**Hand-over after the clinic visit: moxibustion robot**

The customer makes therapy equipment and sells it from a catalogue to moxibustion clinics. Their therapists spend hours holding a burning moxa stick over clients, in smoke. They want a six-axis arm on a castor cart that does the holding and repeats the therapist's hovering, pecking and circling. Expect 200 a year. It is a premium product, but clinics will compare prices.

**Treatment**
- It burns one standard stick, 25 mm across and 80 mm long with a 3 mm hole, to the end without help.
- It warms a 30 mm spot from 20 to 30 mm off the skin.
- No ash may fall on the client, and smoke must be filtered.
- Fingers and skin must not get at anything glowing. No cable or hose may hang outside the arm.

**Reach and load**
- The cart stands beside the couch, with the couch's centre line 650 mm from its own. Skin lies 700 to 900 mm above the floor. Without moving the cart, it must treat 1.2 m of the body along that line.
- The arm carries 2 kg, including whatever holds the stick. Clinics have other tools for an ISO 9409-1-50-4-M6 flange.

**Moving about**
- One attendant rolls it through doors 850 mm wide, whichever way the castors point, and sees over it: 1.6 m at most when folded.
- 100 kg at most. It must not tip, wherever the arm reaches.

**Supply and faults**
- 230 V wall socket, 650 W at most, in rooms up to 45 °C.
- If the mains fail, the stick must leave the client by itself, and smoke must still be drawn off for half an hour.
- After an emergency stop the arm must not sag, and staff must be able to move the stick off the client by hand.

The maker's trade is clinic furniture and small machines. A few fitters assemble with hand tools, and there is no money for press tools.

**Design reasoning**

**Reach, and what it does to the joints**

The head hangs nozzle down, 242 mm below the wrist centre (88 mm to the flange, 154 mm to the mouth). Over skin at 900 mm with a 30 mm gap, the wrist is at 1,172 mm. I put the shoulder axis at 1,018 mm, so the wrist stands 154 mm above it. Links of 400 and 330 mm then reach √(730² − 154²) = 714 mm, and the wrist adds 120 mm. With the 140 mm sideways offset and the burner 117 mm off the tool axis, the nozzle gets 962 mm from the base axis. At 650 mm aside that covers 2 × √(962² − 650²) = 1.42 m. A 300 mm upper arm would give 1.13 m and miss the 1.2 m asked.

Stretched level, I estimate the upper arm with its elbow joint at 3.5 kg, the forearm at 2.2 kg, the wrists at 2.5 kg and the payload at 2 kg, at 0.24, 0.60, 0.82 and 0.98 m. That is 9.81 × 6.17 = 61 N m at J2.

All six joints are cartridges of one design in three sizes, each with a frameless motor, a 100 to 1 strain wave set, a crossed roller bearing and a spring-applied brake.

| Joint | Needed | Rated | Limited by |
|---|---|---|---|
| J1, J2 | 61 N m at J2 | 67 N m | reducer; the motor gives 0.7 × 100 × 1.25 = 87.5 |
| J3 | about 26 N m | 35 N m | motor, 0.7 × 100 × 0.5 |
| J4 to J6 | about 7 N m at J4 | 7.8 N m | reducer |

J2 and J4 are the tightest. At J4, 2 kg at 0.25 m is 4.9 N m, and the wrists add about 2. J1's bearing takes the arm's whole moment as tilt: 61 N m across 62 mm is a couple of about 1 kN, and the supplier's moment rating is still to be confirmed. The brakes hold 1 N m × 100 = 100 N m at J1 to J3 and 0.2 N m × 100 = 20 N m at J4 to J6, so the arm can't sag once they have closed.

Planetary gears with belts would be cheaper, but their backlash would show at the nozzle, and they leave no straight hole through the joint. I need that hole, because no cable may hang outside. Six cores (at J6 five, without the brake line) pass each joint in a tube that turns with the output: 48 V and return, an unswitched logic line, a brake line and a CAN pair. The controller limits the joint ranges, since hard stops would cost room in the slim barrels.

**Keeping the ember in one place**

If a clamp held the stick, the ember would climb away from the skin by up to 80 mm and the arm would have to chase it. I stand the stick upright in a guide tube with a loose 99 g weight on top, so the ember always rests on the igniter rod, 34 mm behind the nozzle's mouth. A motor feed would do the same, but would sit in the heat. Gravity works up to about 60° of tilt, enough for a client lying down.

Under the ember a gauze cone of 48° sheds the ash into a ring gutter. Its 961 mm² by 11 mm hold 10.6 cm³. If ash takes a quarter of the stick's 38.7 cm³, one stick leaves 9.7 cm³, so the tray is emptied after every stick; it comes off with the nozzle by a bayonet. A shaker loosens the ash. An aluminium guard shuts the mouth, with no opening wider than 11 mm. A thermometer and a distance sensor look through it at the skin.

A smoke hose to a filter in the cart would have to pass six joints, so the head cleans its own smoke. A ring filter surrounds the stick, and a small blower exhausts by a chimney. At an estimated 8.5 m³/h, 100 W warms the air by about 38 K, to 83 °C in a 45 °C room. The blower is rated to 105 °C.

**A narrow cart that stays up**

The castor stems stand 460 mm apart. A castor with its pedal sweeps 140 mm round its stem, so the cart is at most 740 mm wide. When the wheels swing inward, their contact comes to 185 mm from the centre line. At 80 kg the cart resists tipping with 80 × 9.81 × 0.185 = 145 N m, against about 60 N m from the arm.

The ballast is the base itself: a 15 mm steel plate of about 0.246 m², hence 29 kg. A light welded base would need loose weights bolted in. A 12 mm plate would leave 135 N m, less than twice the roughly 70 N m that arises if someone hangs another 2 kg on the flange, above the 1.5 kg head.

On the plate stands a welded frame of 25 mm square tube, and on that a 12 mm aluminium deck for the arm. The arm's 48 V pair comes up through the deck's hole. Straight below its plug it would pass the edge at only 0.3 mm, so under the deck it is tied to the signal cores, 8 mm further in. It passes the hole's wall at 2.6 mm or more, and the lower edge is rounded to 2 mm. Folded, the upper arm leans back 60° and the forearm rises 30° forward: 1,018 + 200 + 165 + 65 = 1,448 mm. With the upper arm upright it would be 1,648 mm, over the limit.

**When the current goes**

A 48 V, 600 W supply feeds a backup unit with a 120 Wh battery, and everything else runs from that. If the mains fail, the controller lifts the head away, parks the arm and keeps the blower running: 120 Wh / 90 W = 1.3 h. The stop button drops two contactors in series. They cut the motors, the igniter and the brake line; blower and sensors run on. A button at the rear opens only J1's brake. J1 bears no weight, so the head can't drop while it is swung aside by hand.

**Making 200 a year**

The links are closed boxes with cable room inside, so they are sand cast in A356 over a core and then milled. In the upper arm, 154 N m of peak torque on roughly 22,000 mm³ gives about 7 MPa against roughly 50 MPa in fatigue, so casting sets the 4.5 mm walls. Joint housings are turned. Steel panels and shelves are laser cut and folded, which needs no press tools. The base and front covers are large and plain, and are vacuum formed. The top cover, console, long arm covers, grips and head shell need bosses or fine edges, and earn moulds. Small caps and the intricate head base are sintered in PA12. Castors, motors, gears, bearings, supplies, controllers, filter and sensors are bought.

**Putting it together**

Castors, battery and base cover go on the plate, then frame, deck and shelves. The side panels and top cover come down as one housing, followed by console and front cover. The cartridges are built on the bench and joined link by link from the foot, with the leads threaded through. The head is tried on the bench, plugged in and held by three radial screws on an adapter, which leaves the standard flange underneath. The arm is lowered through the top cover and screwed to the deck from above, and the rear panel closes the cabinet. In use, the lid lifts off magnets and the magazine comes out by a silicone cap into a snuffer in the ash cup.

**Check against the brief**

- Treated length: met, 1.42 m against 1.2 m at the worst skin height.
- Hovering, pecking and circling: the arm has the axes and a teach button; how well it repeats the strokes is to be tested.
- Payload 2 kg: not shown yet. On estimated masses J2 takes about 61 of 67 N m and J4 about 7 of 7.8. The parts must be weighed before release, and the castings lightened if either sum fails. Another 2 kg on the flange, above the 1.5 kg head, takes J2 to about 70 N m and J4 to about 9, both over their ratings.
- Tool flange: met, four M6 on a 50 mm circle, 63 mm spigot.
- Door: met, 740 of 850 mm. Folded height: met, 1,448 of 1,600 mm. Mass: met, about 80 of 100 kg by estimate, before the feet named below.
- Tipping by the arm: met at rest, 145 against about 60 N m. A hard stop at J2's peak torque, 154 N m, is more than the cart resists and could lift the wheels on one side for a moment: missed, and to be tested. Also, a sideways push of about 100 N at the top, 145 / 1.45, tips the cart. That comes of the narrow base, though it is moved lengthwise by its grips, with the arm folded. A formal push test would need a wider or heavier base. Before release the cart must get feet that swing out on both sides and hold it against push and hard stop alike; until they are out, the arm must stay folded. On one side they may have to reach under the couch; whether its frame leaves them room is to be checked. Their reach, hinges and lock, and the switch that frees the arm once they are out, are still to be worked out.
- 650 W: met by calculation; to be tested. The axes take 9.6 A × 48 V = 461 W at rated load and speed, the rest about 90 W, so about 610 W at the socket with a supply of 90% efficiency. In short peaks the supply's full 600 W would mean about 670 W. So the backup unit's input is limited to 11.5 A, hence 11.5 × 48 / 0.9 = 613 W, and its battery gives the rest. A limit of 12 A would mean 655 W if the supply reached only 88%; 11.5 A holds down to 85%, with 552 / 0.85 = 649 W. The supply's efficiency is to be measured.
- 45 °C: blower within its rating by calculation, 83 of 105 °C; to be tested. Cabinet and joint temperatures have yet to be calculated.
- Whole stick, warmth on the 30 mm spot, ash and smoke: to be tested. The gutter has only 9% to spare; if a stick leaves more ash, it must be widened.
- Glowing parts out of reach: met while the head is closed, behind openings of at most 11 mm, under the 12 mm test finger; missed while the magazine is carried to the snuffer, because its openings beside the ember, 14 and 16 mm wide, admit a fingertip. Before release the robot must get a carrying case with a slide as its floor, which stands over the head's opening while the magazine is drawn up into it, and over the snuffer while it is let down. How a hand draws the magazine up inside the case, and how the case seats beside the chimney and over the ash cup, is still to be worked out. The case's own temperature is to be tested.
- No outside cables or hoses: met, all run inside the links and joint tubes.
- Mains failure: 1.3 h against half an hour by calculation; the automatic retreat is to be tested.
- Stop without sagging: met once the brakes have closed, 100 N m against 61 at J2 and 20 against about 7 at J4. The drop until then must be worked out from their closing time.
- Moving aside by hand: to be tested, since the hand has to drive J1's reducer backwards. The nozzle also swings level, as little as 20 mm over the skin, so a way past a rising body must be found.
- Price: not costed; quotes for moulds and bought parts are needed before release.

One weak spot remains: the stick can come out only once the arm is parked, because the wrist covers the lid in some poses. How to put out a burning stick when a fault prevents parking is still open, and must be settled first. The two changes due before release are not in the model yet: it still has no swing-out feet and no carrying case.

design.py (build123d, millimetres) builds the pieces and their assembly, and ends with product, the parts list, where each made piece names the folder of its shop programs. Its other words: bodies: what moves as one, the first standing still; joins: how the copies of a body hold; joints: a tree, each at 0 in the pose drawn; stops: copies that meet at the end of a range; couples: gears, screws, belts and cables; followers: pushed along until they touch; rolls: how it runs on the floor; cables: drawn only; order: each copy with the way it comes from, and how far; show: about six seconds of the product at work; along: threaded on before the wire is fixed; yearly: how many are made in a year; spec: the ratings, loads, sizes and flows of such a product; drives: what moves each axis; tools: tool points with their payload. Part 1 of 5:

FILE: design.py
"""Moxibustion therapy robot: a six-axis arm with a smoke-filtering moxa head, on a castor cart."""
import math
from collections import defaultdict
from dataclasses import dataclass
from functools import cache, partial
from typing import NamedTuple

from build123d import *


# ---- Axes, as the arm stands
ARM_Y, DECK_TOP, SHOULDER_HEIGHT = -5, 778, 240
UPPER_ARM, FOREARM, WRIST_REACH, FLANGE_REACH = 400, 330, 120, 88
UPPER_ARM_LEAN, FOREARM_RISE = 60, 30  # back from upright; up from level

DRAFT, RIB_DRAFT = 1, 0.7  # of moulded walls and ribs

# ---- Links
GAP, SEAL_T = 1, 1.3  # seam between two links, and the felt that it squeezes
SHOULDER_R, SHOULDER_ACROSS, SHOULDER_DOWN, SHOULDER_CROTCH, SHOULDER_CAP_DROP = 53, 66, 119, 8, 49
SHOULDER_CAP_SCREWS = [(43, -22), (-43, -22), (32, 36), (-32, 36)]
WRIST_R, WRIST_ACROSS, WRIST_DOWN, WRIST_CROTCH, WRIST_CAP_DROP = 36.5, 73, 63, 20, 28
WRIST_CAP_SCREWS = [(30.5, -10), (-30.5, -10)]
TEE_ACROSS = WRIST_REACH - WRIST_DOWN
TEE_DOWN, TEE_UP, TEE_TOP, TEE_CROTCHES, TEE_CAP_DROP = 41, 51, 64, (3, 10), 17
TEE_LEDGE, TEE_LEDGE_BORE, TEE_SCREW_R, TEE_SCREW_ANGLES = 9, 44, 26.5, (130, 230)
CAP_EDGE, CAP_CORNER, CAP_WALL, CAP_PLAY = 3, 16, 2.5, 0.5
LINK_WALL, LINK_FLOOR, SEAT_RING, CAST_STOCK, CAST_FILLET = 4.5, 6, 14, 2, 2.5
COVER_HEIGHT, COVER_EDGE, COVER_RIBS = 27, 23, (-16, -6, 6, 16)
LIGHT_D, LIGHT_T, TEACH_D = 60, 2, 20
TEACH_PLUG_AT, TEACH_HOLE, TEACH_DEPTH = (1, -8.5), 12, 9
FOOT_FLANGE_D, FOOT_FLANGE_T, FOOT_PCD, FOOT_BORE = 138, 14, 124, 96
FOOT_SCREW_ANGLES = (40, 110, 250, 320)  # a driver comes down on each beside the shoulder
FOOT_HEIGHT = SHOULDER_HEIGHT - SHOULDER_DOWN
HUB_D, HUB_TOP, HUB_SCREWS, HUB_SCREW_Z, BAND_W = 92, 34, 8, 27, 11
# Tool flange to ISO 9409-1-50-4-M6
FLANGE_D, FLANGE_NOSE_D, FLANGE_NOSE, ISO_PCD, ISO_RECESS, ISO_PIN = 71, 63, 9, 50, 31.5, 6
ISO_TURN = 22.5  # of its holes, which so lie between the neck's screws
FLANGE_FACE = FLANGE_REACH - TEE_DOWN
RING_W, TOOL_SOCKET_Z = 7, 31


class LongLink(NamedTuple):
    """Upper arm or forearm: X along it, Z from the cover's face toward the barrels. Pairs: the driven end, the far end."""
    length: int
    radii: tuple  # of the barrels at the cover
    seams: tuple  # their radii at the seams
    heights: tuple  # from the cover's face to the joint seats
    windows: tuple  # under the cover
    beam: tuple  # x, half width, depth
    screws: tuple  # of the cover: x, y to either side


UPPER = LongLink(UPPER_ARM, (54, 47), (53, 46), (71, 76), (70, 74),
                 ((0, 52, 66), (35, 51.5, 66), (56, 51, 62), (80, 50.5, 58), (130, 50, 57), (200, 48.5, 56), (270, 47.5, 55), (320, 46.5, 55), (342, 46, 59), (356, 45.5, 67), (375, 45, 71), (400, 44.5, 71)),
                 ((-30, 33), (110, 36), (290, 33), (435, 20)))
FORE = LongLink(FOREARM, (47, 41), (46, 36.5), (57, 63), (58, 56),
                ((0, 45, 52), (30, 44.5, 52), (48, 44, 49), (70, 44, 43), (110, 43, 40), (170, 42, 38), (230, 41, 37), (262, 40, 37), (282, 39, 40), (296, 38, 47), (312, 37, 53), (330, 35.5, 54)),
                ((7, 37), (112, 29), (255, 27), (355, 23)))

# ---- Joint cartridges: z = 0 is the seat on the fixed link, +z the output
GEAR_FLANGE, OUTER_RING, INNER_RING, OUTPUT_PILOT, OUTPUT_GRIP = 4, 8, 15, 2, 6
SPIGOT, FLEX_BOSS, TUBE_FLANGE, TUBE_SEAT, TUBE_LIP = 1.5, 2.4, 2, 6, 1.5
WAVE_GRIP, LIP_SEAL_W, GROMMET_WALL = 5, 7, 0.5
FRONT_LIP, FRONT_WALL, PLATE_T, PLATE_SPIGOT, PRELOAD = 3.5, 9.5, 5, 2, 1.6
BRAKE_T, BRAKE_EAR, BRAKE_FLAT, HUB_AIR, ENCODER_RISE, BOARD_T = 12, 2, 0.4, 0.5, 7.5, 1.6
PLATE_SCREW_ANGLE, LEAD_ANGLE, COIL_ANGLE = 60, 30, 150
PLUG_PEG_AT, PLUG_PEG_D = (6.3, -22.2), 3  # of the Micro-Fit motor socket on the arm's boards
THIN_SLEEVE, THICK_SLEEVE = (4, 3.2), (6, 5)  # outside, bore
SLIP, EASY, BOND = 0.03, 0.08, 0.05  # play of a pilot, of one in a casting, and of a bonded seat


class Ring(NamedTuple):
    """A ring of screws."""
    pcd: float
    count: int
    m: float
    start: float = 0

    def points(self, z=0):
        return [(*polar(self.pcd / 2, self.start + 360 * k / self.count), z) for k in range(self.count)]


class Motor(NamedTuple):
    od: float
    stack: float
    length: float
    air_gap_d: float
    bore: float
    rim: float
    torque: float
    wire: float
    grams: tuple  # stack, windings, rotor


class PlugKind(NamedTuple):
    """A low side-entry plug, which passes the cable tube with its wires on."""
    name: str
    width: float
    reach: float  # from the socket's middle to where the wires leave the plug
    height: float  # of the wires over the board
    pitch: float
    run: float  # of the wires, up to their first bend
    lift: float
    sunk: float = 0  # how far the wires reach into a long plug, whose housing is left off


XT30, PICO_LOCK, GH = PlugKind("XT30", 10.2, 16.5, 2.6, 5, 7.5, 0, 7), PlugKind("Pico-Lock", 6, 8, 1.2, 2, 11.5, 2.6), PlugKind("GH", 6.3, 5.5, 2.2, 1.25, 12.5, 0.6)
# On the drive boards: kind, place, and the way that the mouth faces
ARM_PLUGS = {"feed": (XT30, (-22.5, 0), 180), "feed signals": (GH, (-23, -12.5), 180), "onward": (XT30, (0, 22.5), 270), "wrists": (PICO_LOCK, (-13, 16.5), 270), "onward signals": (GH, (0, -13), 90)}
RELEASE_PLUG_AT = (13, 0)  # on the arm's boards; that of J1 takes the release button's lead
WRIST_PLUGS = {"feed": (PICO_LOCK, (-7.5, 9.7), 180), "feed signals": (GH, (-7.5, -10), 180), "onward": (PICO_LOCK, (-15.7, -1), 0), "onward signals": (GH, (4, 17), 270)}


@dataclass(frozen=True)
class Cartridge:
    size: int  # of the strain wave set
    rated: float
    od: float
    flange_d: float
    gear_bore: float
    pitch_d: float
    cup: float
    spline_w: float
    bearing_z: float  # where the output bearing and the flexspline meet
    boss_d: float
    boss_bore: float
    output_d: float
    cable_hole: float
    mount: Ring
    stack: Ring
    output: Ring
    flex: Ring
    wave: Ring
    plate: Ring
    posts: Ring
    motor: Motor
    front: tuple  # ball bearings: name, bore, outside, width
    rear: tuple
    tube: tuple  # outside, bore
    seal_d: float
    bush: tuple  # outside, length
    brake_d: float
    lead_r: float
    sleeve: tuple
    standoff: float
    board_d: float

    skirt_d = property(lambda c: c.flange_d + 1)
    spot_d = property(lambda c: c.output.pcd + 2 * c.output.m + 2)
    ring_top = property(lambda c: c.bearing_z + OUTER_RING)
    output_face = property(lambda c: c.bearing_z + INNER_RING)
    skirt_floor = property(lambda c: c.output_face - OUTPUT_PILOT)
    output_clamp = property(lambda c: c.output_face + OUTPUT_GRIP)
    link_room = property(lambda c: c.output_clamp + CAST_STOCK)  # where the driven link's room begins
    flex_clamp = property(lambda c: c.bearing_z - FLEX_BOSS - TUBE_FLANGE)
    tube_end = property(lambda c: c.bearing_z + TUBE_SEAT)
    shaft_bore = property(lambda c: (c.tube[0] + c.bush[0]) / 2)
    stack_screw = property(lambda c: 5 * math.ceil((c.ring_top - c.motor_z + 6) / 5))
    wave_clamp = property(lambda c: c.motor_z - SPIGOT + WAVE_GRIP)
    seal_z = property(lambda c: c.wave_clamp + c.wave.m + 0.5)
    plugs = property(lambda c: WRIST_PLUGS if c is SMALL else ARM_PLUGS)
    spline_z = property(lambda c: c.bearing_z - c.cup)
    motor_z = property(lambda c: c.spline_z - c.spline_w)
    front_z = property(lambda c: c.motor_z - FRONT_LIP - c.front[3])
    stack_z = property(lambda c: c.front_z - (c.motor.length - c.motor.stack) / 2)
    end_z = property(lambda c: c.front_z - c.motor.length - 3)
    rear_z = property(lambda c: c.end_z - 2)
    brake_z = property(lambda c: c.end_z - PLATE_T)
    brake_bore = property(lambda c: c.rear[1] - 1)
    flat_x = property(lambda c: c.brake_bore / 2 - BRAKE_FLAT - BOND / 2)
    board_z = property(lambda c: c.brake_z - BRAKE_EAR - c.standoff)
    encoder_z = property(lambda c: c.board_z + ENCODER_RISE)
    encoder_d = property(lambda c: c.tube[0] + 17)
    tube_z = property(lambda c: c.encoder_z - 5)
    dowel = property(lambda c: polar(c.output.pcd / 2, c.output.start + 180 / c.output.count))


# The gears are cup sets of the usual series and length. Output bearings and brakes are the short kinds for slim joints, and the ball bearings have two seals (2RS)
B6802, B6804, B6805 = ("6802", 15, 24, 5), ("6804", 20, 32, 7), ("6805", 25, 37, 7)
LARGE = Cartridge(25, 67, 85, 99, 67, 63.5, 21.8, 10, 7, 40, 20, 62, 30,
                  Ring(93, 12, 3, 15), Ring(75, 8, 4), Ring(50, 10, 4), Ring(32, 12, 4), Ring(20, 4, 2.5), Ring(77.5, 3, 2.5, PLATE_SCREW_ANGLE), Ring(58, 3, 2.5),
                  Motor(70, 18, 28, 51, 40, 2, 1.25, 1.8, (160, 145, 130)), B6805, B6804, (14, 11), 26, (16, 8), 50, 26, THICK_SLEEVE, 20, 66)
MEDIUM = Cartridge(20, 40, 70, 85, 54, 50.8, 21.3, 7.5, 9, 32, 17, 50, 24,
                   Ring(78, 10, 3, 18), Ring(62, 8, 3), Ring(40, 8, 4), Ring(24, 9, 4), Ring(20, 4, 2.5), Ring(65, 3, 2.5, PLATE_SCREW_ANGLE), Ring(58, 3, 2.5),
                   Motor(60, 10, 19, 43, 33, 1.8, 0.5, 1.6, (68, 74, 54)), B6805, B6804, (14, 11), 26, (16, 8), 50, 26, THICK_SLEEVE, 20, 66)
SMALL = Cartridge(14, 7.8, 50, 65, 38, 35.6, 18.5, 6, 4, 25, 13, 34, 17,
                  Ring(58, 6, 3, 30), Ring(44, 6, 3), Ring(25, 6, 3), Ring(19, 6, 3), Ring(15.5, 4, 2.5), Ring(45, 3, 2.5, PLATE_SCREW_ANGLE), Ring(43, 3, 2.5),
                  Motor(40, 10, 17.2, 25.5, 17, 1.5, 0.125, 1.2, (37, 32, 21)), B6804, B6802, (10, 8), 22, (11, 6), 37, 17, THIN_SLEEVE, 18, 49.6)
RATIO, CABLE_BEND = 100, 3.3  # the latter in cable diameters

# ---- Head. z = 0 is the tool flange's face; the burner lies toward -x.
BURNER_X, HEAD_REAR_R, BURNER_R, SLAB_R, HEAD_WALL = -117, 42, 52, 65, 2.5
SHELL_TOP, LEDGE_Z, SLAB_TOP, SLAB_BOTTOM, NOZZLE_MOUTH = -44, -84, -95, -124, -154
NECK_D, NECK_FOOT_D, NECK_SLOT, NECK_SLOT_Z, NECK_SCREW_Z = 73, 80, (9, 32, 1.5), -14, -3.5
NECK_SCREWS = Ring(70, 4, 4, 45)
ADAPTER_T, ADAPTER_SPIGOT, ADAPTER_BORE = 8, 4, 24
LID_R, LID_TOP, DOME_R, DOME_TOP, LID_OPENING = 50, -23, 28, 5, 80
HANDLE_X, HANDLE_T, HANDLE_W, HANDLE_TOP, HANDLE_END, PAD_T = -97, 8, 30, -28, -111, 1.5
MAGNETS, LID_LIFT, MAGAZINE_LIFT = Ring(90, 4, 6, 45), 170, 90
CHIMNEY, CHIMNEY_D, CHIMNEY_TOP, CHIMNEY_BLEND, WING = (-53, -37), 30, 23, 7, (-92, -12, 38, 5)
BUZZER_D, BUZZER_Z, BUZZER_HOLES = 16, -63, Ring(27, 6, 2, 30)
NOZZLE_D, NOZZLE_EDGE = 88, 3
NOZZLE_TOP, NOZZLE_BORE, NOZZLE_OPENING, NOZZLE_LEDGE = -119, 84, 66, 4
GUARD_D, GUARD_T, GUARD_WINDOW, GUARD_BAR, GUARD_AIR, SIGHT_D = 72, 1.5, 26, 1.5, Ring(56, 12, 7), 11
LUGS, LUG_ANGLE, LUG_CUTTER, BAYONET_TURN, BAYONET_PLAY = Ring(94, 3, 0), 11, 6, 30, 0.3
DETENT_R, DETENT_DIMPLE, INSERT = 43.3, 2, (5, 8)
BALL_PLUNGER_D = 4  # thread, M
BALL_PLUNGER_L = 9  # body length, without the nose
BALL_PLUNGER_NOSE = 2.5  # ball diameter
BALL_PLUNGER_S = 0.8  # stroke; the nose stands out as far
BALL_PLUNGER_SLOT = 0.6  # screwdriver slot's width; 0 with a hexagon socket
BALL_PLUNGER_HEX = 0  # hexagon socket across flats; 0 with a slot
BALL_PLUNGER_DEEP = 0.7  # depth of the slot or socket
HEAD_PLATE_T, GASKET_T, GASKET_SQUEEZE, GASKET_BORDER, BASE_LIP, PARTITION_X = 1, 1.5, 0.5, 10, 1, -35
MOXA_D, MOXA_LENGTH, MOXA_HOLE, EMBER_Z = 25, 80, 3, -120
IGNITER_D, IGNITER_ENDS = 4, (-20.5, 29.5)
BURNER_D, BURNER_ENDS, BURNER_AIR, TUBE_T = 40, (-135, -90), 7.5, 1  # AIR: between the tube and the base
COOL_AIR, COOL_AIR_Z, BYPASS_D, BYPASS_AT = Ring(BURNER_D, 8, 8, 22.5), -103, 8, (-48, 0)  # holes that mix room air into the flue gas
GUIDE_D, GUIDE_ENDS, GUIDE_NOTCH, GUIDE_WINDOW = 30, (EMBER_Z - 1.5, -1), (16, 14), (14, 10)  # notch: wide, deep; window: across, from the end
REST_W, REST_FINGER, GUIDE_CAP = 2, (4, 5.5), (33, 28, 2)  # a finger's tip: x, y; the cap: across, deep, roof
SHIELD_D, SHIELD_KEY, WEIGHT_D, WEIGHT_T = 79, (8, 3), 27, 22  # a key: wide, long
TRAY_D, TRAY_HEIGHT, COLLAR_D, COLLAR_HEIGHT, TRAY_SCREWS = 45, 22, 25, 11, Ring(78, 3, 2.5, 25)
TRAY_ARM_R, TRAY_ARM_W, TRAY_ARM_ANGLE = 28, 3, 55
GAUZE_SLOPE, GAUZE_TIP, GAUZE_SKIRT, GAUZE_T = 48, 4, 3, 0.3
FILTER_SIZE, FILTER_NIP = (68, 41, 49), 0.8
BLOWER, BLOWER_AT, BLOWER_EARS, BLOWER_EAR_T = (40, 28), (-58, -34, -71), [(-17, 17), (-17, -17)], 2
FLUE, FLUE_AT, HOOD, HOOD_AT, HOOD_HEIGHT = (22, 24), (-52, -20), (28, 34, 7), (-53, -22), 11
CRADLE_T, CRADLE_WALL, CRADLE_SCREWS = 3, 5, [(-54, -2.5), (-41.5, -37)]
HEAD_SCREWS, HEAD_SCREW_GRIP = [(-76, 52), (-76, -52), (-160, 39), (-160, -39)], 4
LASERS = Ring(108, 3, 6, 60)
SENSOR, SENSOR_R, SENSOR_Z, SENSOR_TILT, SENSOR_ANGLES = (9, 12), 31.6, -144, 28, (60, -60)  # thermometer and distance sensor
STALK_R, STALK_W, STALK_SLOT, SHAKER, SHAKER_Y = 31, 11, 6, (9, 25), -40
HEAD_CABLE_AT, HEAD_PLUG_D, HEAD_PLUG_ENDS = (-14, 0), 12, (-56, -36)
FAN_LEAD_AT, FLUE_PROBE_AT, FLUE_PROBE = (-44, 10), (-68, 8), (4, 16)
HEAD_BOARD, HEAD_BOARD_HOLES, HEAD_BOARD_AT = (62, 50), [(-27, 21), (-27, -21), (27, 0)], (-3, 0, -116)
HEAD_PLUGS = {"trunk": (-11, 0), "igniter": (-17, 20), "fan": (-27, 12), "thermometer": (-27, 4.5), "ranger": (-27, -4.5), "shaker": (-27, -12),
              "laser 1": (-8, 21), "laser 2": (-18, -21), "laser 3": (-11, -21), "buzzer": (-11, -13), "flue": (-9, 13)}

# ---- Cart
WHEEL_D, WHEEL_W, WHEEL_GAP, CASTOR_X, CASTOR_Y, TRAIL, CASTOR_POST_D = 125, 20, 29, 230, 343, 45, 44
BASE_BOTTOM, BASE_TOP, BASE_PLATE_T, BASE_WALL, BASE_DRAFT = 146, 196, 15, 3, 3
BASE_CORNERS = [(112, 324, 110), (202, 415, 46), (273, 360, 46), (161, 160, 260)]  # of one quarter: x, y, radius
BASE_STANDOFFS = [(60, -185), (-60, -185), (45, 255), (-45, 255)]
CABINET_HALF, PANEL_FRONT, PANEL_REAR, PANEL_BOTTOM, PANEL_TOP, SHEET, BEND_R = 130, -152, 218, 197, 907, 1.5, 1.5
NOSE_DEPTH, NOSE_FULLNESS, NOSE_LEAN, CONSOLE_SEAM, SKIN = 79, 2.8, 3, 712, 3
CONSOLE_ROWS = [(708, 0), (716, 0), (725, 1), (735, 5), (745, 17), (753, 42), (761, 76), (771, 106), (785, 128), (801, 141), (820, 147), (850, 148), (880, 148), (917, 148)]  # z, overhang
TOP_Z, TOP_WALL, TOP_SKIRT, TOP_HALF, TOP_TAIL, TOP_EDGE, TOP_NOSE_DEPTH = 918, 3.5, 12, 135, 308, 5, 83
SLOPE_Y, SLOPE = -184, 21
SCREEN, SCREEN_AT, BUTTON_X, BUTTON_AT = (224, 132), 88, 65, 186  # AT: down the slope
SCREEN_PANEL, SCREEN_DRIVER = (235, 143, 5.5), (120, 70, 8)  # the outline of a 10.1 inch panel, and the board on its back
CHIN, READER, READER_Z, READER_T = (78, 33, 836, 805), (40, 28), 823, 2
PLINTH_HALF, PLINTH_FRONT, PLINTH_TOP, PLINTH_CORNER, PLINTH_EDGE = 94, -96, 935, 30, 7
TOP_SEAM, TOP_DIMPLES, TOP_DIMPLE = (1, 0.6), [(121, -160), (121, -25)], (6, 0.6)  # wide, deep; the dimples on both sides
MAT_HALF, MAT_FRONT, MAT_T, MAT_HOLE = 74, -80, 1.5, 111
WIPER_D, WIPER_T, WIPER_GRIP = 147, 1.5, 0.5
CUP_Y, CUP_RIM, CUP_D, CUP_FOOT_D, CUP_DEPTH, CUP_T = 213, 150, 122, 108, 70, 0.8
WELL_DS, WELL_DEPTH, WELL_WALL = (125, 116), 75, 3
SNUFFER_D, SNUFFER_WALL, SNUFFER_LENGTH, SNUFFER_LEAD_IN = 35, 2, 45, 1.5
GATE_DIMPLE = (0, CUP_Y - CUP_RIM / 2 + 6, PLINTH_TOP - 0.7)  # under the cup's rim
FRONT_SEAM, BOND_LINE = 0.3, 0.15
POCKET_W, POCKET_Z, POCKET_DEPTH, POCKET_CORNER = 228, (558, 615), 57, 42
GRIP, GRIP_BODY, GRIP_DEPTH, GRIP_RIM, GRIP_BOSSES = (120, 56, 25), (108, 44, 19), 22, 2, 20
REAR_GRIP_AT, FRONT_GRIP_AT = (153, 869), (-219, 847)
HOLDER_Y, HOLDER_Z, HOLDER_W, HOLDER_OUT, HOLDER_LIP = -12, (809, 904), 46, 27, 862
HOLDER_SCREWS, HOLDER_BACK, HOLDER_DIMPLE_Z = (886, 868), 10, 896
TOP_PORTS, TOP_PORT_DS, PORT_DEPTH, BUTTON_D = [(88, -128), (113, -92)], (18, 8), 16, 19
STOP_AT, STOP_HOLE, STOP_DEPTH, STOP_COLLAR = (-80, 868), 22.3, 47, (60, 1.5, 8)  # the collar: across, floor, rim
SIDE_VENTS, SIDE_VENT_LENGTH = [(-38, 268), (90, 268), (55, 835)], 75
RELEASE_AT, HANDSET_AT = (-45, 755), (45, 755)  # on the rear panel
TUBE, TUBE_WALL, POST_X, BAR_W, BAR_T, DECK_T = 25, 2, 114, 40, 6, 12
RIVET_HOLE, RIVET_HEAD, RIVET_DEPTH, RIVET_THREAD = 6, 1, 8, 4.5  # of an M4 rivet nut, set in a wall of 2
SHIM, SHIM_T = 16, 2
POST_YS = (PANEL_FRONT + SHEET + RIVET_HEAD + TUBE / 2, PANEL_REAR - SHEET - SHIM_T - RIVET_HEAD - TUBE / 2)
FRAME_Y, FRAME_LENGTH = sum(POST_YS) / 2, POST_YS[1] - POST_YS[0] + TUBE
FRAME_BOTTOM, FRAME_TOP = BASE_BOTTOM + BASE_PLATE_T, DECK_TOP - DECK_T
BAR_X, BAR_BOLTS = POST_X + TUBE / 2 - BAR_W / 2, (-125, 125)
SHELF_ZS, SHELF_T, SHELF_HALF, SHELF_TAIL_HALF, SHELF_LIP, LIP_SCREW_Z, SHELF_SCREW_X, SIDE_RAIL_Z = (300, 560), 2, 99, 70, 24, -10, 84, 470
FRONT_FLANGE, REAR_FLANGE, TOP_FLANGE, LUG_X = 50, 26, 24, 94
PANEL_SCREW_ZS, COVER_BLOCK_ZS, CONSOLE_LUG_ZS, TOP_SCREW_X, TOP_SCREW_YS = (225, 430, 700), (250, 660), (795, 886), 116, (-128, 62)
BLOCK_DEPTH, BLOCK_H, BLOCK_START, COVER_BLOCK_LEAN = 15, 20, 87, 4.7
BACK_Y, BACK_HALF, BACK_WING_ANGLE, BACK_WING, BACK_TOP, BACK_SCREW_X, BACK_BEND_R = 300, 78, 58, 94, 905.5, 55, 5
BACK_TOP_SCREW_Z, INLET_Z, INLET_SCREW_X, FAN_ZS, FAN_PITCH = 898, 240, 20, (440, 690), 71.5
STUD_LENGTH, STUD_FLANGE, TAG_T, TAG_MOUTH, EARTH_NUT, DECK_EARTH = 16, 1, 1.6, (14, 0, 2.1), 4.6, (78, 140)
CONSOLE_SCREWS, TAB_T, TOP_BLOCK_Z = (36, -362, 824), 3, 892
MAIN_SUPPLY, AUX_SUPPLY = ((-43, -5), (105, 218, 63.5)), ((55, -72), (62, 103.4, 40))  # place, size
BACKUP = ((0, -108), (150, 75, 105))
CONTROLLER, COMPUTER = ((-36, -15), (120, 200, 55)), ((0, 147), (130, 110, 45))
IO_BOARD, IO_BOARD_AT, IO_STANDOFF = (60, 90), (63, -65), (4.2, 12)
IO_PLUGS = {"supply": (-12, 39), "computer": (8, 39), "controller": (-24, 26), "fan 1": (24, 26), "fan 2": (24, 15), "screen": (-24, -24), "reader": (-12, -39),
            "start": (1, -39), "joystick": (13, -39), "lamp": (24, -24), "handset": (24, 4)}
RAIL_UNITS = {"Safety relay": (22.5, 87, 121), "Contactor": (35.5, 81, 68), "Fuse terminals": (18, 72, 58), "Mains terminals": (69, 76, 50)}  # width, length, height
RAIL_ROW = ("Safety relay", "Contactor", "Contactor", "Fuse terminals", "Mains terminals")
RAIL_AT, RAIL_LENGTH, RAIL_GAP, CABLE_HOLE_AT, MAINS_HOLE_AT, CABLE_HOLE = (56, 86), 208, 0.5, (62, 50), (-30, 150), 40


# ---------------------------------------------------------------- Shapes and holes that many pieces use
UP, DOWN, RIGHT, LEFT, REAR, FRONT = (0, 0, 1), (0, 0, -1), (1, 0, 0), (-1, 0, 0), (0, 1, 0), (0, -1, 0)
PITCH = {2.5: 0.45, 3: 0.5, 4: 0.7, 5: 0.8, 6: 1, 8: 1.25, 12: 1.75}
CLEAR = {2.5: 2.9, 3: 3.4, 4: 4.5, 5: 5.5, 6: 6.6, 8: 9}
PILOT = 2.3  # for 2.9 tapping screws in plastic


def polar(r, angle):
    return r * math.cos(math.radians(angle)), r * math.sin(math.radians(angle))


def frame(origin, z=UP, x=None):
    return Location(Plane(origin, x_dir=x, z_dir=z))


def turned(profile):
    """The solid of a half section, given as (diameter, z)."""
    return Solid.revolve(Face(Wire.make_polygon([(d / 2, 0, z) for d, z in profile])), 360, Axis.Z)


def annulus(outer, bore, low, high, edge=0.0):
    if not edge:
        return turned([(bore, low), (outer, low), (outer, high), (bore, high)])
    e = 2 * edge
    return turned([(bore + e, low), (outer - e, low), (outer, low + edge), (outer, high - edge), (outer - e, high), (bore + e, high), (bore, high - edge), (bore, low + edge)])


def rod(d, start, end):
    way = Vector(end) - Vector(start)
    return Solid.make_cylinder(d / 2, way.length, Plane(start, z_dir=way))


def block(low, high):
    return Solid.make_box(*(abs(b - a) for a, b in zip(low, high)), Plane(tuple(map(min, low, high))))


def prism(face, way):
    return Solid.extrude(face, Vector(way))


def outline(corners):
    """A face in XY from corners (x, y) or (x, y, radius)."""
    edges, ends = [], []
    for before, corner, after in zip(corners[-1:] + corners, corners, corners[1:] + corners[:1]):
        p = Vector(corner[:2])
        if len(corner) == 2:
            ends.append((p, p))
            continue
        u, v = (Vector(before[:2]) - p).normalized(), (Vector(after[:2]) - p).normalized()
        half = math.acos(u.dot(v)) / 2
        ends.append((p + u * (corner[2] / math.tan(half)), p + v * (corner[2] / math.tan(half))))
        edges.append(Edge.make_three_point_arc(ends[-1][0], p + (u + v).normalized() * (corner[2] / math.sin(half) - corner[2]), ends[-1][1]))
    edges += [Edge.make_line(a[1], b[0]) for a, b in zip(ends, ends[1:] + ends[:1]) if (a[1] - b[0]).length > 1e-6]
    return Face(Wire(edges))


def rounded(w, h, r, at=(0, 0)):
    return outline([(at[0] + i * w / 2, at[1] + j * h / 2, r) for i, j in ((1, 1), (-1, 1), (-1, -1), (1, -1))])


def hull(r0, r1, length, z=0):
    """The outline round a circle at the origin and one at x = length."""
    way = math.copysign(1, length)
    s = (r0 - r1) / length
    c = math.sqrt(1 - s * s)
    a, b = [Vector(r0 * s, r0 * c * k, z) for k in (1, -1)], [Vector(length + r1 * s, r1 * c * k, z) for k in (1, -1)]
    return Face(Wire([Edge.make_three_point_arc(a[0], (-way * r0, 0, z), a[1]), Edge.make_line(a[1], b[1]),
                      Edge.make_three_point_arc(b[1], (length + way * r1, 0, z), b[0]), Edge.make_line(b[0], a[0])]))


def crowned(face, way, radius):
    """A prism with its far edge rounded."""
    solid = prism(face, way)
    return solid.fillet(radius, solid.faces().sort_by(Axis((0, 0, 0), way))[-1].edges())


def drafted(plan, start, end, inset=0.0, edge=0.0, draft=DRAFT):
    """A moulded body that narrows from z = start to z = end, where its edge is rounded; plan(inset, z) gives its outline."""
    solid = Solid.make_loft([plan(inset + abs(z - start) * math.tan(math.radians(draft)), z).outer_wire() for z in (start, end)], ruled=True)
    return solid.fillet(edge, solid.faces().sort_by(Axis.Z)[-1 if end > start else 0].edges()) if edge else solid


def disc(r, at=(0, 0)):
    return lambda inset, z: Face(Wire.make_circle(r - inset, Plane((*at, z))))


def boss(d, tip, root):
    """A moulded post, or the steel that cores one; d is at its tip."""
    way = Vector(root) - Vector(tip)
    return Solid.make_cone(d / 2, d / 2 + way.length * math.tan(math.radians(RIB_DRAFT)), way.length, Plane(tip, z_dir=way))


def spindle(d, start, end, taper):
    """A rod with pointed ends, which cuts a groove that fades out."""
    way = Vector(end) - Vector(start)
    return frame(start, way) * turned([(0, 0), (0.3 * d, 0), (d, taper), (d, way.length - taper), (0.3 * d, way.length), (0, way.length)])


class Bore(NamedTuple):
    """A drilled hole: depth is that of its full diameter; tap or ream finishes it to the depth `finish`."""
    at: tuple
    along: tuple
    d: float
    depth: float
    tap: float = 0
    ream: float = 0
    finish: float = 0
    sink: float = 0

    def solid(self):
        size = self.tap or self.ream or self.d
        mouth = [(self.sink, -1), (self.sink, 0), (size, (self.sink - size) / 2)] if self.sink else [(size, -1)]
        step = [(size, self.finish), (self.d, self.finish)] if self.finish else []
        return frame(self.at, self.along) * turned([(0, -1), *mouth, *step, (self.d, self.depth), (0, self.depth + 0.3 * self.d)])

    def moved(self, place):
        plane = Plane(place * frame(self.at, self.along))
        return self._replace(at=tuple(plane.origin), along=tuple(plane.z_dir))


def drilled(points, along, d, depth, sink=0):
    return [Bore(p, along, d, depth, sink=sink) for p in points]


def tapped(points, along, m, thread):
    return [Bore(p, along, round(20 * (m - PITCH[m]) + 0.1) / 20, thread + 3 * PITCH[m], tap=m, finish=thread) for p in points]


def reamed(points, along, d, depth):
    return [Bore(p, along, d - 0.2, depth + 0.5, ream=d, finish=depth) for p in points]


def cut(*solids):
    add(list(solids), mode=Mode.SUBTRACT)


def drill(holes):
    cut(*[hole.solid() for hole in holes])


# ---------------------------------------------------------------- Joint cartridges
def gear_housing_profile(c):
    pilot, top = c.od - EASY, c.bearing_z
    collar = [(c.od, GEAR_FLANGE), (c.od, top - 0.3), (c.od - 0.6, top)] if top > GEAR_FLANGE else []
    return [(c.gear_bore, c.spline_z + 0.3), (c.gear_bore + 0.6, c.spline_z), (pilot - 0.6, c.spline_z), (pilot, c.spline_z + 0.3), (pilot, 0), (c.flange_d, 0),
            (c.flange_d, GEAR_FLANGE - 0.3), (c.flange_d - 0.6, GEAR_FLANGE), *collar, (c.gear_bore + 0.6, top), (c.gear_bore, top - 0.3)]


def gear_housing_holes(c):
    return (drilled(c.stack.points(c.bearing_z), DOWN, CLEAR[c.stack.m], c.cup + 0.5)
            + drilled(c.mount.points(GEAR_FLANGE), DOWN, CLEAR[c.mount.m], GEAR_FLANGE + 0.5))


@cache
def make_gear_housing(c):
    """Sets the output bearing and the circular spline in line, and seats the cartridge in its link. The faces of this stack get a liquid gasket."""
    with BuildPart() as housing:
        add(turned(gear_housing_profile(c)))
        drill(gear_housing_holes(c))
    return housing.part


def motor_housing_profile(c):
    outer, z, seat = c.od - 0.4, c.motor_z, c.motor.od + BOND
    relief, lip, race = c.motor.od - 2 * c.motor.rim + 1, c.front[2] - 3, c.front[2] + SLIP
    return [(seat + 0.6, c.end_z), (outer - 1, c.end_z), (outer, c.end_z + 0.5), (outer, z - 0.3), (outer - 0.6, z), (c.gear_bore + 0.6, z), (c.gear_bore, z - 0.3),
            (c.gear_bore, z - 2), (lip, z - 2), (lip, z - FRONT_LIP), (race, z - FRONT_LIP), (race, z - FRONT_WALL + 0.3), (race + 0.6, z - FRONT_WALL),
            (relief, z - FRONT_WALL), (relief, c.stack_z), (seat, c.stack_z), (seat, c.end_z + 0.3)]


def motor_housing_holes(c):
    thread = math.ceil(c.stack_screw - (c.ring_top - c.motor_z) + 1.5 * PITCH[c.stack.m])
    return tapped(c.stack.points(c.motor_z), DOWN, c.stack.m, thread) + tapped(c.plate.points(c.end_z), UP, c.plate.m, 6)


@cache
def make_motor_housing(c):
    with BuildPart() as housing:
        add(turned(motor_housing_profile(c)))
        drill(motor_housing_holes(c))
    return housing.part


def rear_plate_profile(c):
    outer, spigot, seat, lip = c.od - 0.4, c.motor.od, c.rear[2] + SLIP, c.rear[2] - 6
    top = c.end_z + PLATE_SPIGOT
    boss = [(seat + 6, top), (seat + 6, top + 2.5), (seat + 0.6, top + 2.5), (seat, top + 2.2)] if c.rear[3] > 5 else [(seat + 0.6, top), (seat, top - 0.3)]
    return [(lip, c.brake_z), (outer - 1, c.brake_z), (outer, c.brake_z + 0.5), (outer, c.end_z), (spigot, c.end_z), (spigot, top - 0.3), (spigot - 0.6, top),
            *boss, (seat, c.rear_z - PRELOAD), (lip, c.rear_z - PRELOAD)]


def rear_plate_holes(c):
    return drilled(c.plate.points(c.brake_z), UP, CLEAR[c.plate.m], PLATE_T + 0.3) + tapped(c.posts.points(c.brake_z), UP, c.posts.m, PLATE_T + 1)


@cache
def make_rear_plate(c):
    """Carries the brake, the drive board and the rear bearing, which is bonded while the wave spring preloads it."""
    with BuildPart() as plate:
        add(turned(rear_plate_profile(c)))
        with BuildSketch(Plane.XY.offset(c.brake_z)), PolarLocations(c.lead_r, 1, LEAD_ANGLE):
            SlotCenterPoint((c.od / 4, 0), (0, 0), c.sleeve[0])  # open to the rim, so that the motor's lead goes in with its plug on
        extrude(amount=PLATE_T + PLATE_SPIGOT, mode=Mode.SUBTRACT)
        drill(rear_plate_holes(c))
    return plate.part


def rotor_shaft_profile(c):
    front, rear, bore, seat = c.front[1] + 0.01, c.rear[1] + 0.01, c.shaft_bore, c.motor.bore - BOND
    top, end, brake, collar = c.motor_z - SPIGOT, c.encoder_z - 2, c.brake_bore - BOND, max(c.front[1], c.motor.bore) + 3
    rear_top, rotor_end = c.rear_z + c.rear[3], c.stack_z - c.motor.stack
    step = [(c.rear[1] + 3, rear_top), (c.rear[1] + 3, rotor_end), (seat - 0.6, rotor_end), (seat, rotor_end + 0.3)] if seat > rear + 3 else [(seat - 0.4, rear_top), (seat, rear_top + 0.2)]
    neck = [(collar, c.front_z - 1), (c.front[1] + 3, c.front_z - 1)] if c.motor.bore > c.front[1] else []
    bush = [(bore, end + c.bush[1]), (c.bush[0], end + c.bush[1]), (c.bush[0], end + 0.3), (c.bush[0] + 0.6, end)]
    return [*bush, (c.rear[1] - 2, end), (c.rear[1] - 2, c.encoder_z), (brake - 0.4, c.encoder_z), (brake, c.encoder_z + 0.3), (brake, c.rear_z - 1),
            (rear, c.rear_z - 0.5), (rear, rear_top), *step, (seat, c.stack_z), (collar, c.stack_z), *neck,
            (c.front[1] + 3, c.front_z), (front, c.front_z), (front, top - 0.3), (front - 0.6, top), (bore, top)]


def rotor_shaft_holes(c):
    return tapped(c.wave.points(c.motor_z - SPIGOT), DOWN, c.wave.m, 6)


@cache
def make_rotor_shaft(c):
    with BuildPart() as shaft:
        add(turned(rotor_shaft_profile(c)))
        cut(block((c.flat_x, -c.brake_bore, c.board_z), (c.brake_bore, c.brake_bore, c.brake_z - HUB_AIR)))  # drives the brake's hub
        drill(rotor_shaft_holes(c))
    return shaft.part


def tube_flange_profile(c):
    low, high, top, spigot, seat, lip = c.flex_clamp, c.flex_clamp + TUBE_FLANGE, c.tube_end + TUBE_LIP, c.boss_bore - SLIP, c.tube[0] + BOND, c.tube[1]
    return [(seat + 0.6, low), (c.boss_d - 0.6, low), (c.boss_d, low + 0.3), (c.boss_d, high), (spigot, high), (spigot, top - 0.3), (spigot - 0.6, top),
            (lip + 2, top), (lip, top - 1), (lip, c.tube_end), (seat, c.tube_end), (seat, low + 0.3)]


def tube_flange_holes(c):
    return drilled(c.flex.points(c.flex_clamp), UP, CLEAR[c.flex.m], TUBE_FLANGE + 0.3)


@cache
def make_tube_flange(c):
    """Centres the flexspline on the output, backs its screws and holds the cable tube against a lip."""
    with BuildPart() as flange:
        add(turned(tube_flange_profile(c)))
        drill(tube_flange_holes(c))
    return flange.part


TUBE_LEAD_IN, TUBE_MOUTH = (0.4, 1), 0.3  # for the seal's lip: across and along; and for the wires


@cache
def make_cable_tube(c):
    """Keeps the cable off the rotor shaft, and takes the output's angle back to its encoder. It is ground for the grease seal, and its free end runs in a bush."""
    (outside, bore), (across, along), low, high = c.tube, TUBE_LEAD_IN, c.tube_z, c.tube_end
    with BuildPart() as tube:
        add(turned([(bore, low + TUBE_MOUTH), (bore + 2 * TUBE_MOUTH, low), (outside - 2 * across, low), (outside, low + along), (outside, high - along), (outside - 2 * across, high),
                    (bore + 2 * TUBE_MOUTH, high), (bore, high - TUBE_MOUTH)]))
    return tube.part


@cache
def make_grease_seal(c):
    """Rotary shaft seal to DIN 3760 A; its open side faces the grease at +z."""
    d, od, w = c.tube[0], c.seal_d, LIP_SEAL_W
    with BuildPart() as seal:
        add(turned([(od - 0.8, 0), (od, 0.7), (od, w - 0.7), (od - 0.8, w), (od - 3.2, w), (od - 3.2, 2), (d + 4.2, 2), (d + 5, w - 1), (d + 3.2, w - 0.4), (d, w - 2), (d + 2.9, 2), (d + 3.1, 0)]))
    return seal.part


@cache
def make_tube_bush(c):
    with BuildPart() as bush:
        add(annulus(c.bush[0], c.tube[0] + EASY, 0, c.bush[1], 0.15))
    return bush.part


@cache
def make_seam_seal(c):
    with BuildPart() as seal:
        add(annulus(c.skirt_d + 4, c.flange_d + 0.3, 0, SEAL_T))
    return seal.part


@cache
def make_drive_board(c):
    with BuildPart() as board:
        with BuildSketch():
            Circle(c.board_d / 2)
            Circle(c.tube[1] / 2, mode=Mode.SUBTRACT)
            with Locations(*c.posts.points()):
                Circle(2.7 / 2, mode=Mode.SUBTRACT)
            if c is not SMALL:
                with Locations(PLUG_PEG_AT):
                    Circle(PLUG_PEG_D / 2, mode=Mode.SUBTRACT)
        extrude(amount=BOARD_T)
    return board.part


def through(ring, low, high):
    return [rod(CLEAR[ring.m], (x, y, low - 1), (x, y, high + 1)) for x, y, _ in ring.points()]


@cache
def make_output_bearing_outer(c):
    with BuildPart() as ring:
        add(annulus(c.od, c.output_d + 0.1, c.bearing_z, c.ring_top, 0.3))
        add(annulus(c.gear_bore - SLIP, c.pitch_d + 0.6, c.bearing_z - SPIGOT, c.bearing_z + 1))
        cut(*through(c.stack, c.bearing_z, c.ring_top))
    return ring.part


@cache
def make_output_bearing_inner(c):
    with BuildPart() as ring:
        add(annulus(c.output_d - SLIP, c.boss_bore, c.bearing_z, c.output_face, 0.4))
        cut(*[rod(c.flex.m, p, (*p[:2], c.bearing_z + 7)) for p in c.flex.points(c.bearing_z)])
        cut(*[rod(c.output.m, p, (*p[:2], c.output_face - 7)) for p in c.output.points(c.output_face)])
        cut(rod(3, (*c.dowel, c.output_face), (*c.dowel, c.output_face - 4)))
    return ring.part


@cache
def make_circular_spline(c):
    with BuildPart() as spline:
        add(annulus(c.od - 0.4, c.pitch_d + 0.1, c.motor_z, c.spline_z))
        add(annulus(c.gear_bore - SLIP, c.pitch_d + 0.1, c.motor_z - SPIGOT, c.spline_z + SPIGOT, 0.3))
        cut(*through(c.stack, c.motor_z, c.spline_z))
    return spline.part


@cache
def make_flexspline(c):
    boss = c.bearing_z - FLEX_BOSS
    with BuildPart() as cup:
        add(turned([(c.boss_bore, c.bearing_z), (c.boss_d, c.bearing_z), (c.boss_d, boss + 0.5), (c.pitch_d, boss + 0.5), (c.pitch_d, c.motor_z),
                    (c.pitch_d - 1, c.motor_z), (c.pitch_d - 1, boss), (c.boss_bore + 0.6, boss), (c.boss_bore, boss + 0.3)]))
        cut(*through(c.flex, boss, c.bearing_z))
    return cup.part


@cache
def make_wave_generator(c):
    """Hollow cam with its thin bearing; its hub clamps the front bearing's inner ring, and holds the grease seal over its screws."""
    end, hub, race, top = c.motor_z - SPIGOT, c.front[1] + 3, c.pitch_d - 1.1, c.seal_z + LIP_SEAL_W + 0.5
    with BuildPart() as cam:
        add(turned([(c.shaft_bore, end), (c.front[1] + 0.02, end), (c.front[1] + 0.02, c.motor_z - FRONT_LIP), (hub, c.motor_z - FRONT_LIP), (hub, c.motor_z), (race, c.motor_z), (race, c.spline_z),
                    (c.seal_d + 4, c.spline_z), (c.seal_d + 4, top), (c.seal_d + 0.6, top), (c.seal_d, top - 0.5), (c.seal_d, c.seal_z), (c.seal_d - 1, c.seal_z), (c.seal_d - 1, c.wave_clamp), (c.shaft_bore, c.wave_clamp)]))
        cut(*[rod(CLEAR[c.wave.m], p, (*p[:2], c.wave_clamp)) for p in c.wave.points(end)])
    return cam.part


def slot_wires(c):
    """The windings where they pass the slots."""
    return [rod(2.5, (x, y, c.stack_z - c.motor.stack - 1), (x, y, c.stack_z + 1)) for x, y, _ in Ring((c.motor.od + c.motor.air_gap_d) / 2 - 1, 12, 0).points()]


@cache
def make_stator_stack(c):
    with BuildPart() as stack:
        add(annulus(c.motor.od, c.motor.air_gap_d, c.stack_z - c.motor.stack, c.stack_z, 0.2))
        cut(*slot_wires(c))
    return stack.part


@cache
def make_stator_windings(c):
    m = c.motor
    with BuildPart() as windings:
        add(annulus(m.od - 2 * m.rim, m.air_gap_d + 1, c.stack_z, c.front_z, 0.8))
        add(slot_wires(c))
        add(annulus(m.od - 2 * m.rim, m.air_gap_d + 1, c.front_z - m.length, c.stack_z - m.stack, 0.8))
    return windings.part


@cache
def make_rotor(c):
    with BuildPart() as rotor:
        add(annulus(c.motor.air_gap_d - 1, c.motor.bore, c.stack_z - c.motor.stack, c.stack_z, 0.3))
    return rotor.part


def inner_ring_d(bearing):
    return bearing[1] + 0.32 * (bearing[2] - bearing[1])


@cache
def make_bearing_inner(bearing):
    with BuildPart() as ring:
        add(annulus(inner_ring_d(bearing), bearing[1], 0, bearing[3], 0.3))
    return ring.part


@cache
def make_bearing_outer(bearing):
    with BuildPart() as ring:
        add(annulus(bearing[2], inner_ring_d(bearing) + 0.1, 0, bearing[3], 0.3))
    return ring.part


def washer_sizes(c):
    """Outside, bore, strip."""
    return c.rear[2] - 0.4, round(0.825 * c.rear[2], 1), c.rear[2] / 80


@cache
def make_preload_washer(c):
    """Three waves, drawn at their working height."""
    outside, bore, strip = washer_sizes(c)
    wave = lambda d: Edge.make_spline([(*polar(d / 2, a), (PRELOAD - strip) * (1 + math.cos(math.radians(3 * a))) / 2) for a in range(0, 360, 10)], periodic=True)
    with BuildPart() as washer:
        extrude(Face.make_surface_from_curves(wave(bore), wave(outside)), amount=strip, dir=UP)
    return washer.part


@cache
def make_brake_body(c):
    """Coil, springs and armature, with three ears and a notch for the motor's lead. Its seat is z = 0."""
    with BuildPart() as body:
        add(annulus(c.brake_d, c.rear[1] + 4.2, -BRAKE_T, 0, 0.4))
        for k in range(c.posts.count):
            add(Rot(0, 0, 120 * k) * prism(Pos(c.brake_d / 2 - 2, 0) * hull(3, 2.8, (c.posts.pcd - c.brake_d) / 2 + 2), (0, 0, -BRAKE_EAR)))
        cut(*through(c.posts, -BRAKE_EAR, 0), rod(c.sleeve[0] + 1, (*polar(c.lead_r, LEAD_ANGLE), 0), (*polar(c.lead_r, LEAD_ANGLE), -BRAKE_T)))
    return body.part


@cache
def make_lead_sleeve(size):
    with BuildPart() as sleeve:
        add(annulus(*size, 0, PLATE_T + PLATE_SPIGOT))
    return sleeve.part

@cache
def make_brake_hub(c):
    with BuildPart() as hub:
        add(annulus(c.rear[1] + 4, c.brake_bore, -BRAKE_T, -HUB_AIR, 0.3))
        add(block((c.flat_x + BOND / 2, -4, -BRAKE_T + 0.3), (c.brake_bore / 2 + 0.3, 4, -HUB_AIR)))
    return hub.part


@cache
def make_motor_encoder_ring(c):
    """An optical code disc, which the output ring's field does not disturb."""
    bore, rim = c.rear[1] - 2 + BOND, c.tube[0] + 10
    with BuildPart() as ring:
        add(turned([(bore + 0.6, 0), (c.encoder_d, 0), (c.encoder_d, -5), (rim, -5), (rim, -2), (bore, -2), (bore, -0.3)]))
    return ring.part


@cache
def make_output_encoder_ring(c):
    with BuildPart() as ring:
        add(annulus(c.tube[0] + 8, c.tube[0] + BOND, 0, 2.5))
    return ring.part


# ---------------------------------------------------------------- The two ends of a link, in the cartridge's coordinates
def seat_core(c):
    """The cored hole through the ring that a cartridge is screwed to."""
    return rod(c.od - 2 * CAST_STOCK, (0, 0, 1), (0, 0, -SEAT_RING - 1))


def seat_bore(c):
    return turned([(0, 0), (c.od + 1, 0), (c.od, -0.5), (c.od, -SEAT_RING - 1), (0, -SEAT_RING - 1)])


def seat_holes(c):
    return tapped(c.mount.points(), DOWN, c.mount.m, 7)


def output_core(c):
    """The cored skirt and cable hole of a link that a cartridge drives."""
    skirt, floor = c.skirt_d - 2 * CAST_STOCK, c.skirt_floor - CAST_STOCK
    return turned([(0, 0), (skirt, 0), (skirt, floor - 2), (skirt - 4, floor), (c.cable_hole, floor), (c.cable_hole, c.link_room + 1), (0, c.link_room + 1)])


def output_seat(c):
    """Skirt over the cartridge's flange, and the pilot for its output ring, from the seam inward."""
    return [(c.skirt_d, GAP), (c.skirt_d, c.skirt_floor), (c.output_d + 1, c.skirt_floor), (c.output_d, c.skirt_floor + 0.5), (c.output_d, c.output_face)]


def output_cuts(c):
    return [turned([(0, GAP), *output_seat(c), (0, c.output_face)]), rod(c.spot_d, (0, 0, c.output_clamp), (0, 0, c.link_room + 4))]


def output_holes(c):
    return drilled(c.output.points(c.output_face), UP, CLEAR[c.output.m], OUTPUT_GRIP + 0.5) + reamed([(*c.dowel, c.output_face)], UP, 3.1, OUTPUT_GRIP + 0.5)


def machine_output(c, place):
    cut(*[place * solid for solid in output_cuts(c)])
    drill([hole.moved(place) for hole in output_holes(c)])


def machine_seat(c, place):
    cut(place * seat_bore(c))
    drill([hole.moved(place) for hole in seat_holes(c)])


# ---------------------------------------------------------------- Foot, J1 hub and tool flange
def foot_profile():
    c, low = LARGE, -FOOT_HEIGHT
    return [(FOOT_BORE, low), (FOOT_FLANGE_D - 1, low), (FOOT_FLANGE_D, low + 0.5), (FOOT_FLANGE_D, low + FOOT_FLANGE_T - 1), (FOOT_FLANGE_D - 2, low + FOOT_FLANGE_T),
            (2 * SHOULDER_R, low + FOOT_FLANGE_T), (2 * SHOULDER_R, -0.3), (2 * SHOULDER_R - 0.6, 0), (c.od + 1, 0), (c.od, -0.5), (c.od, -SEAT_RING), (FOOT_BORE, -SEAT_RING - 4)]


FOOT_SCREWS, FOOT_DOWELS = [polar(FOOT_PCD / 2, a) for a in FOOT_SCREW_ANGLES], Ring(FOOT_PCD, 2, 5)


def foot_holes():
    return (seat_holes(LARGE) + drilled([(*p, -FOOT_HEIGHT) for p in FOOT_SCREWS], UP, CLEAR[6], FOOT_FLANGE_T + 0.5)
            + reamed(FOOT_DOWELS.points(-FOOT_HEIGHT), UP, FOOT_DOWELS.m, FOOT_FLANGE_T + 0.5))


@cache
def make_foot():
    with BuildPart() as foot:
        add(turned(foot_profile()))
        drill(foot_holes())
    return foot.part


def hub_profile():
    c, outer = LARGE, HUB_D - EASY
    return [(c.cable_hole, c.output_face), *output_seat(c)[:1:-1], (outer - 0.6, c.skirt_floor), (outer, c.skirt_floor + 0.3), (outer, HUB_TOP - 0.6), (outer - 1.2, HUB_TOP),
            (c.spot_d, HUB_TOP), (c.spot_d, c.output_clamp), (c.cable_hole, c.output_clamp)]


def radial_places(radius):
    """The screws that hold the shoulder on the J1 hub; z points outward."""
    return [frame((*polar(radius, a), HUB_SCREW_Z), (*polar(1, a), 0)) for a in [360 * (k + 0.5) / HUB_SCREWS for k in range(HUB_SCREWS)]]


def hub_holes():
    return output_holes(LARGE) + [hole.moved(place) for place in radial_places(HUB_D / 2) for hole in tapped([(0, 0, 0)], DOWN, 4, 11)]


@cache
def make_hub():
    with BuildPart() as hub:
        add(turned(hub_profile()))
        drill(hub_holes())
    return hub.part


ISO_SCREWS, ISO_PIN_AT = Ring(ISO_PCD, 4, 6, 45 + ISO_TURN), polar(ISO_PCD / 2, ISO_TURN)


def tool_flange_profile():
    c, step = SMALL, FLANGE_FACE - FLANGE_NOSE
    return [(c.cable_hole, c.output_face), *output_seat(c)[::-1], (FLANGE_D, GAP), (FLANGE_D, step - 0.5), (FLANGE_D - 1, step), (FLANGE_NOSE_D - SLIP, step),
            (FLANGE_NOSE_D - SLIP, FLANGE_FACE - 0.6), (FLANGE_NOSE_D - 1.2, FLANGE_FACE), (ISO_RECESS + 1, FLANGE_FACE), (ISO_RECESS, FLANGE_FACE - 0.5),
            (ISO_RECESS, c.output_clamp), (c.cable_hole, c.output_clamp)]


TOOL_SOCKET = frame((*polar(FLANGE_D / 2, 180), TOOL_SOCKET_Z), (-1, 0, 0))


def tool_flange_holes():
    return (output_holes(SMALL) + tapped(ISO_SCREWS.points(FLANGE_FACE), DOWN, ISO_SCREWS.m, 10) + reamed([(*ISO_PIN_AT, FLANGE_FACE)], DOWN, ISO_PIN, 7)
            + [hole.moved(TOOL_SOCKET) for hole in drilled([(0, 0, 0)], DOWN, 8, (FLANGE_D - ISO_RECESS) / 2 + 1)])


@cache
def make_tool_flange():
    with BuildPart() as flange:
        add(turned(tool_flange_profile()))
        drill(tool_flange_holes())
    return flange.part


# ---------------------------------------------------------------- Shoulder and wrists: legs along -X and -Z, the cap toward +X
def half_disc(r, plane):
    """The half toward the plane's +y."""
    return plane * Face(Wire([Edge.make_three_point_arc((r, 0), (0, r), (-r, 0)), Edge.make_line((-r, 0), (r, 0))]))


def leg(r, start, way, length, inner):
    return Solid.make_cylinder(r, length, Plane(start, x_dir=inner, z_dir=way))


def crotch(r, bend):
    """What lets two round legs flow into each other: a quarter of a half-round ring, and a flat web behind it."""
    under, middle = Plane((-bend, 0, 0), (0, 1, 0), (-1, 0, 0)), bend * (math.sqrt(0.5) - 1)
    web = Wire([Edge.make_line((-bend, -r, 0), (0, -r, 0)), Edge.make_line((0, -r, 0), (0, -r, -bend)), Edge.make_three_point_arc((0, -r, -bend), (middle, -r, middle), (-bend, -r, 0))])
    return [Solid.revolve(half_disc(r, under), 90, Axis((-bend, 0, -bend), (0, 1, 0))), prism(Face(web), (0, 2 * r, 0))]


def knuckle(r):
    return Solid.revolve(half_disc(r, Plane((0, 0, 0), (0, 1, 0), (1, 0, 0))), 90, Axis.Y)


def united(solids):
    return solids[0].fuse(*solids[1:]).solid()


def elbow_body(r, bend, across, down):
    inside = block((-bend, -2 * r, -bend), (0, 2 * r, 0))
    legs = [leg(r, (0, 0, 0), (-1, 0, 0), across, DOWN) - inside, leg(r, (0, 0, 0), DOWN, down, (-1, 0, 0)) - inside]
    return united([*legs, knuckle(r), *crotch(r, bend)])


def tee_body(r, across, down, up):
    low, high = (WRIST_R + c for c in TEE_CROTCHES)
    stub = leg(r, (-low, 0, 0), (-1, 0, 0), across - low, UP) - block((-high, -2 * r, 0), (0, 2 * r, high))
    column = leg(r, (0, 0, up), DOWN, up + down, (-1, 0, 0)) - block((-2 * r, -2 * r, -low), (0, 2 * r, high))
    return united([column, stub, *crotch(r, low), *[Rot(180, 0, 0) * s for s in crotch(r, high)]])


def cap_room(r, drop, play=0.0, edge=CAP_EDGE):
    """What a cap takes of its link."""
    x, z, far = edge + play, -drop + play, 2 * r
    return prism(Plane.XZ.offset(-far) * outline([(x, z, CAP_CORNER - play), (far, z), (far, far), (x, far)]), (0, -2 * far, 0))


def cap_bosses(screws, d, length):
    """Each runs out into the wall beside it."""
    return [frame((CAP_EDGE - length, y, z), (1, 0, 0), (0, y, max(z, 0))) * prism(hull(d / 2, d / 2 + 2, 9), (0, 0, length + 1)) for y, z in screws]


SHOULDER_INPUT, SHOULDER_SEAT = frame((0, 0, -SHOULDER_DOWN), UP, (1, 0, 0)), frame((-SHOULDER_ACROSS, 0, 0), (-1, 0, 0), UP)
WRIST_INPUT, WRIST_SEAT = frame((-WRIST_ACROSS, 0, 0), (1, 0, 0), (0, 1, 0)), frame((0, 0, -WRIST_DOWN), DOWN, (1, 0, 0))
TEE_INPUT, TEE_SEAT = frame((-TEE_ACROSS, 0, 0), (1, 0, 0), (0, 1, 0)), frame((0, 0, -TEE_DOWN), DOWN, (1, 0, 0))
HUB_SEAT_D = HUB_D - 6


def shoulder_body(grow=0.0, longer=0.0):
    return elbow_body(SHOULDER_R + grow, SHOULDER_R + SHOULDER_CROTCH, SHOULDER_ACROSS + longer, SHOULDER_DOWN - GAP + longer)


def eased(solid):
    """A core with the rims of its flat ends rounded."""
    solid = solid.solid()
    ends = [f for f in solid.faces().filter_by(GeomType.PLANE) if abs(f.normal_at().Y) < 0.5]
    return solid.fillet(CAST_FILLET, [e for f in ends for e in f.edges()])


def shoulder_room():
    c, far = LARGE, 2 * SHOULDER_R
    room = eased(shoulder_body(-LINK_WALL) & block((SEAT_RING - SHOULDER_ACROSS, -far, HUB_TOP + 5 - SHOULDER_DOWN), (far, far, far)))
    mouth = turned([(0, 0), (c.skirt_d - 2 * CAST_STOCK, 0), (c.skirt_d - 2 * CAST_STOCK, c.skirt_floor - CAST_STOCK), (HUB_SEAT_D, c.skirt_floor), (HUB_SEAT_D, HUB_TOP + 6), (0, HUB_TOP + 6)])
    return room.cut(*cap_bosses(SHOULDER_CAP_SCREWS, 9, 14)).fuse(SHOULDER_INPUT * mouth, SHOULDER_SEAT * seat_core(c))


def shoulder_radial_holes():
    return [hole.moved(SHOULDER_INPUT * place) for place in radial_places(SHOULDER_R) for hole in drilled([(0, 0, 0)], DOWN, CLEAR[4], SHOULDER_R - HUB_D / 2 + 1, sink=10)]


def shoulder_cap_holes():
    return tapped([(CAP_EDGE, y, z) for y, z in SHOULDER_CAP_SCREWS], (-1, 0, 0), 3, 8)


@cache
def make_shoulder():
    with BuildPart() as shoulder:
        add(shoulder_body())
        cut(shoulder_room())
        cut(cap_room(SHOULDER_R, SHOULDER_CAP_DROP))
        cut(SHOULDER_INPUT * turned([(0, GAP), (LARGE.skirt_d, GAP), (LARGE.skirt_d, LARGE.skirt_floor), (HUB_D, LARGE.skirt_floor), (HUB_D, HUB_TOP), (0, HUB_TOP)]))
        machine_seat(LARGE, SHOULDER_SEAT)
        drill(shoulder_radial_holes() + shoulder_cap_holes())
    return shoulder.part


def wrist_body(grow=0.0, longer=0.0):
    return elbow_body(WRIST_R + grow, WRIST_R + WRIST_CROTCH, WRIST_ACROSS - GAP + longer, WRIST_DOWN + longer)


def wrist_room():
    far = 2 * WRIST_R
    room = eased(wrist_body(-LINK_WALL) & block((SMALL.link_room - WRIST_ACROSS, -far, SEAT_RING - WRIST_DOWN), (far, far, far)))
    return room.cut(*cap_bosses(WRIST_CAP_SCREWS, 8, 12)).fuse(WRIST_INPUT * output_core(SMALL), WRIST_SEAT * seat_core(SMALL))


def wrist_holes():
    return tapped([(CAP_EDGE, y, z) for y, z in WRIST_CAP_SCREWS], (-1, 0, 0), 2.5, 7)
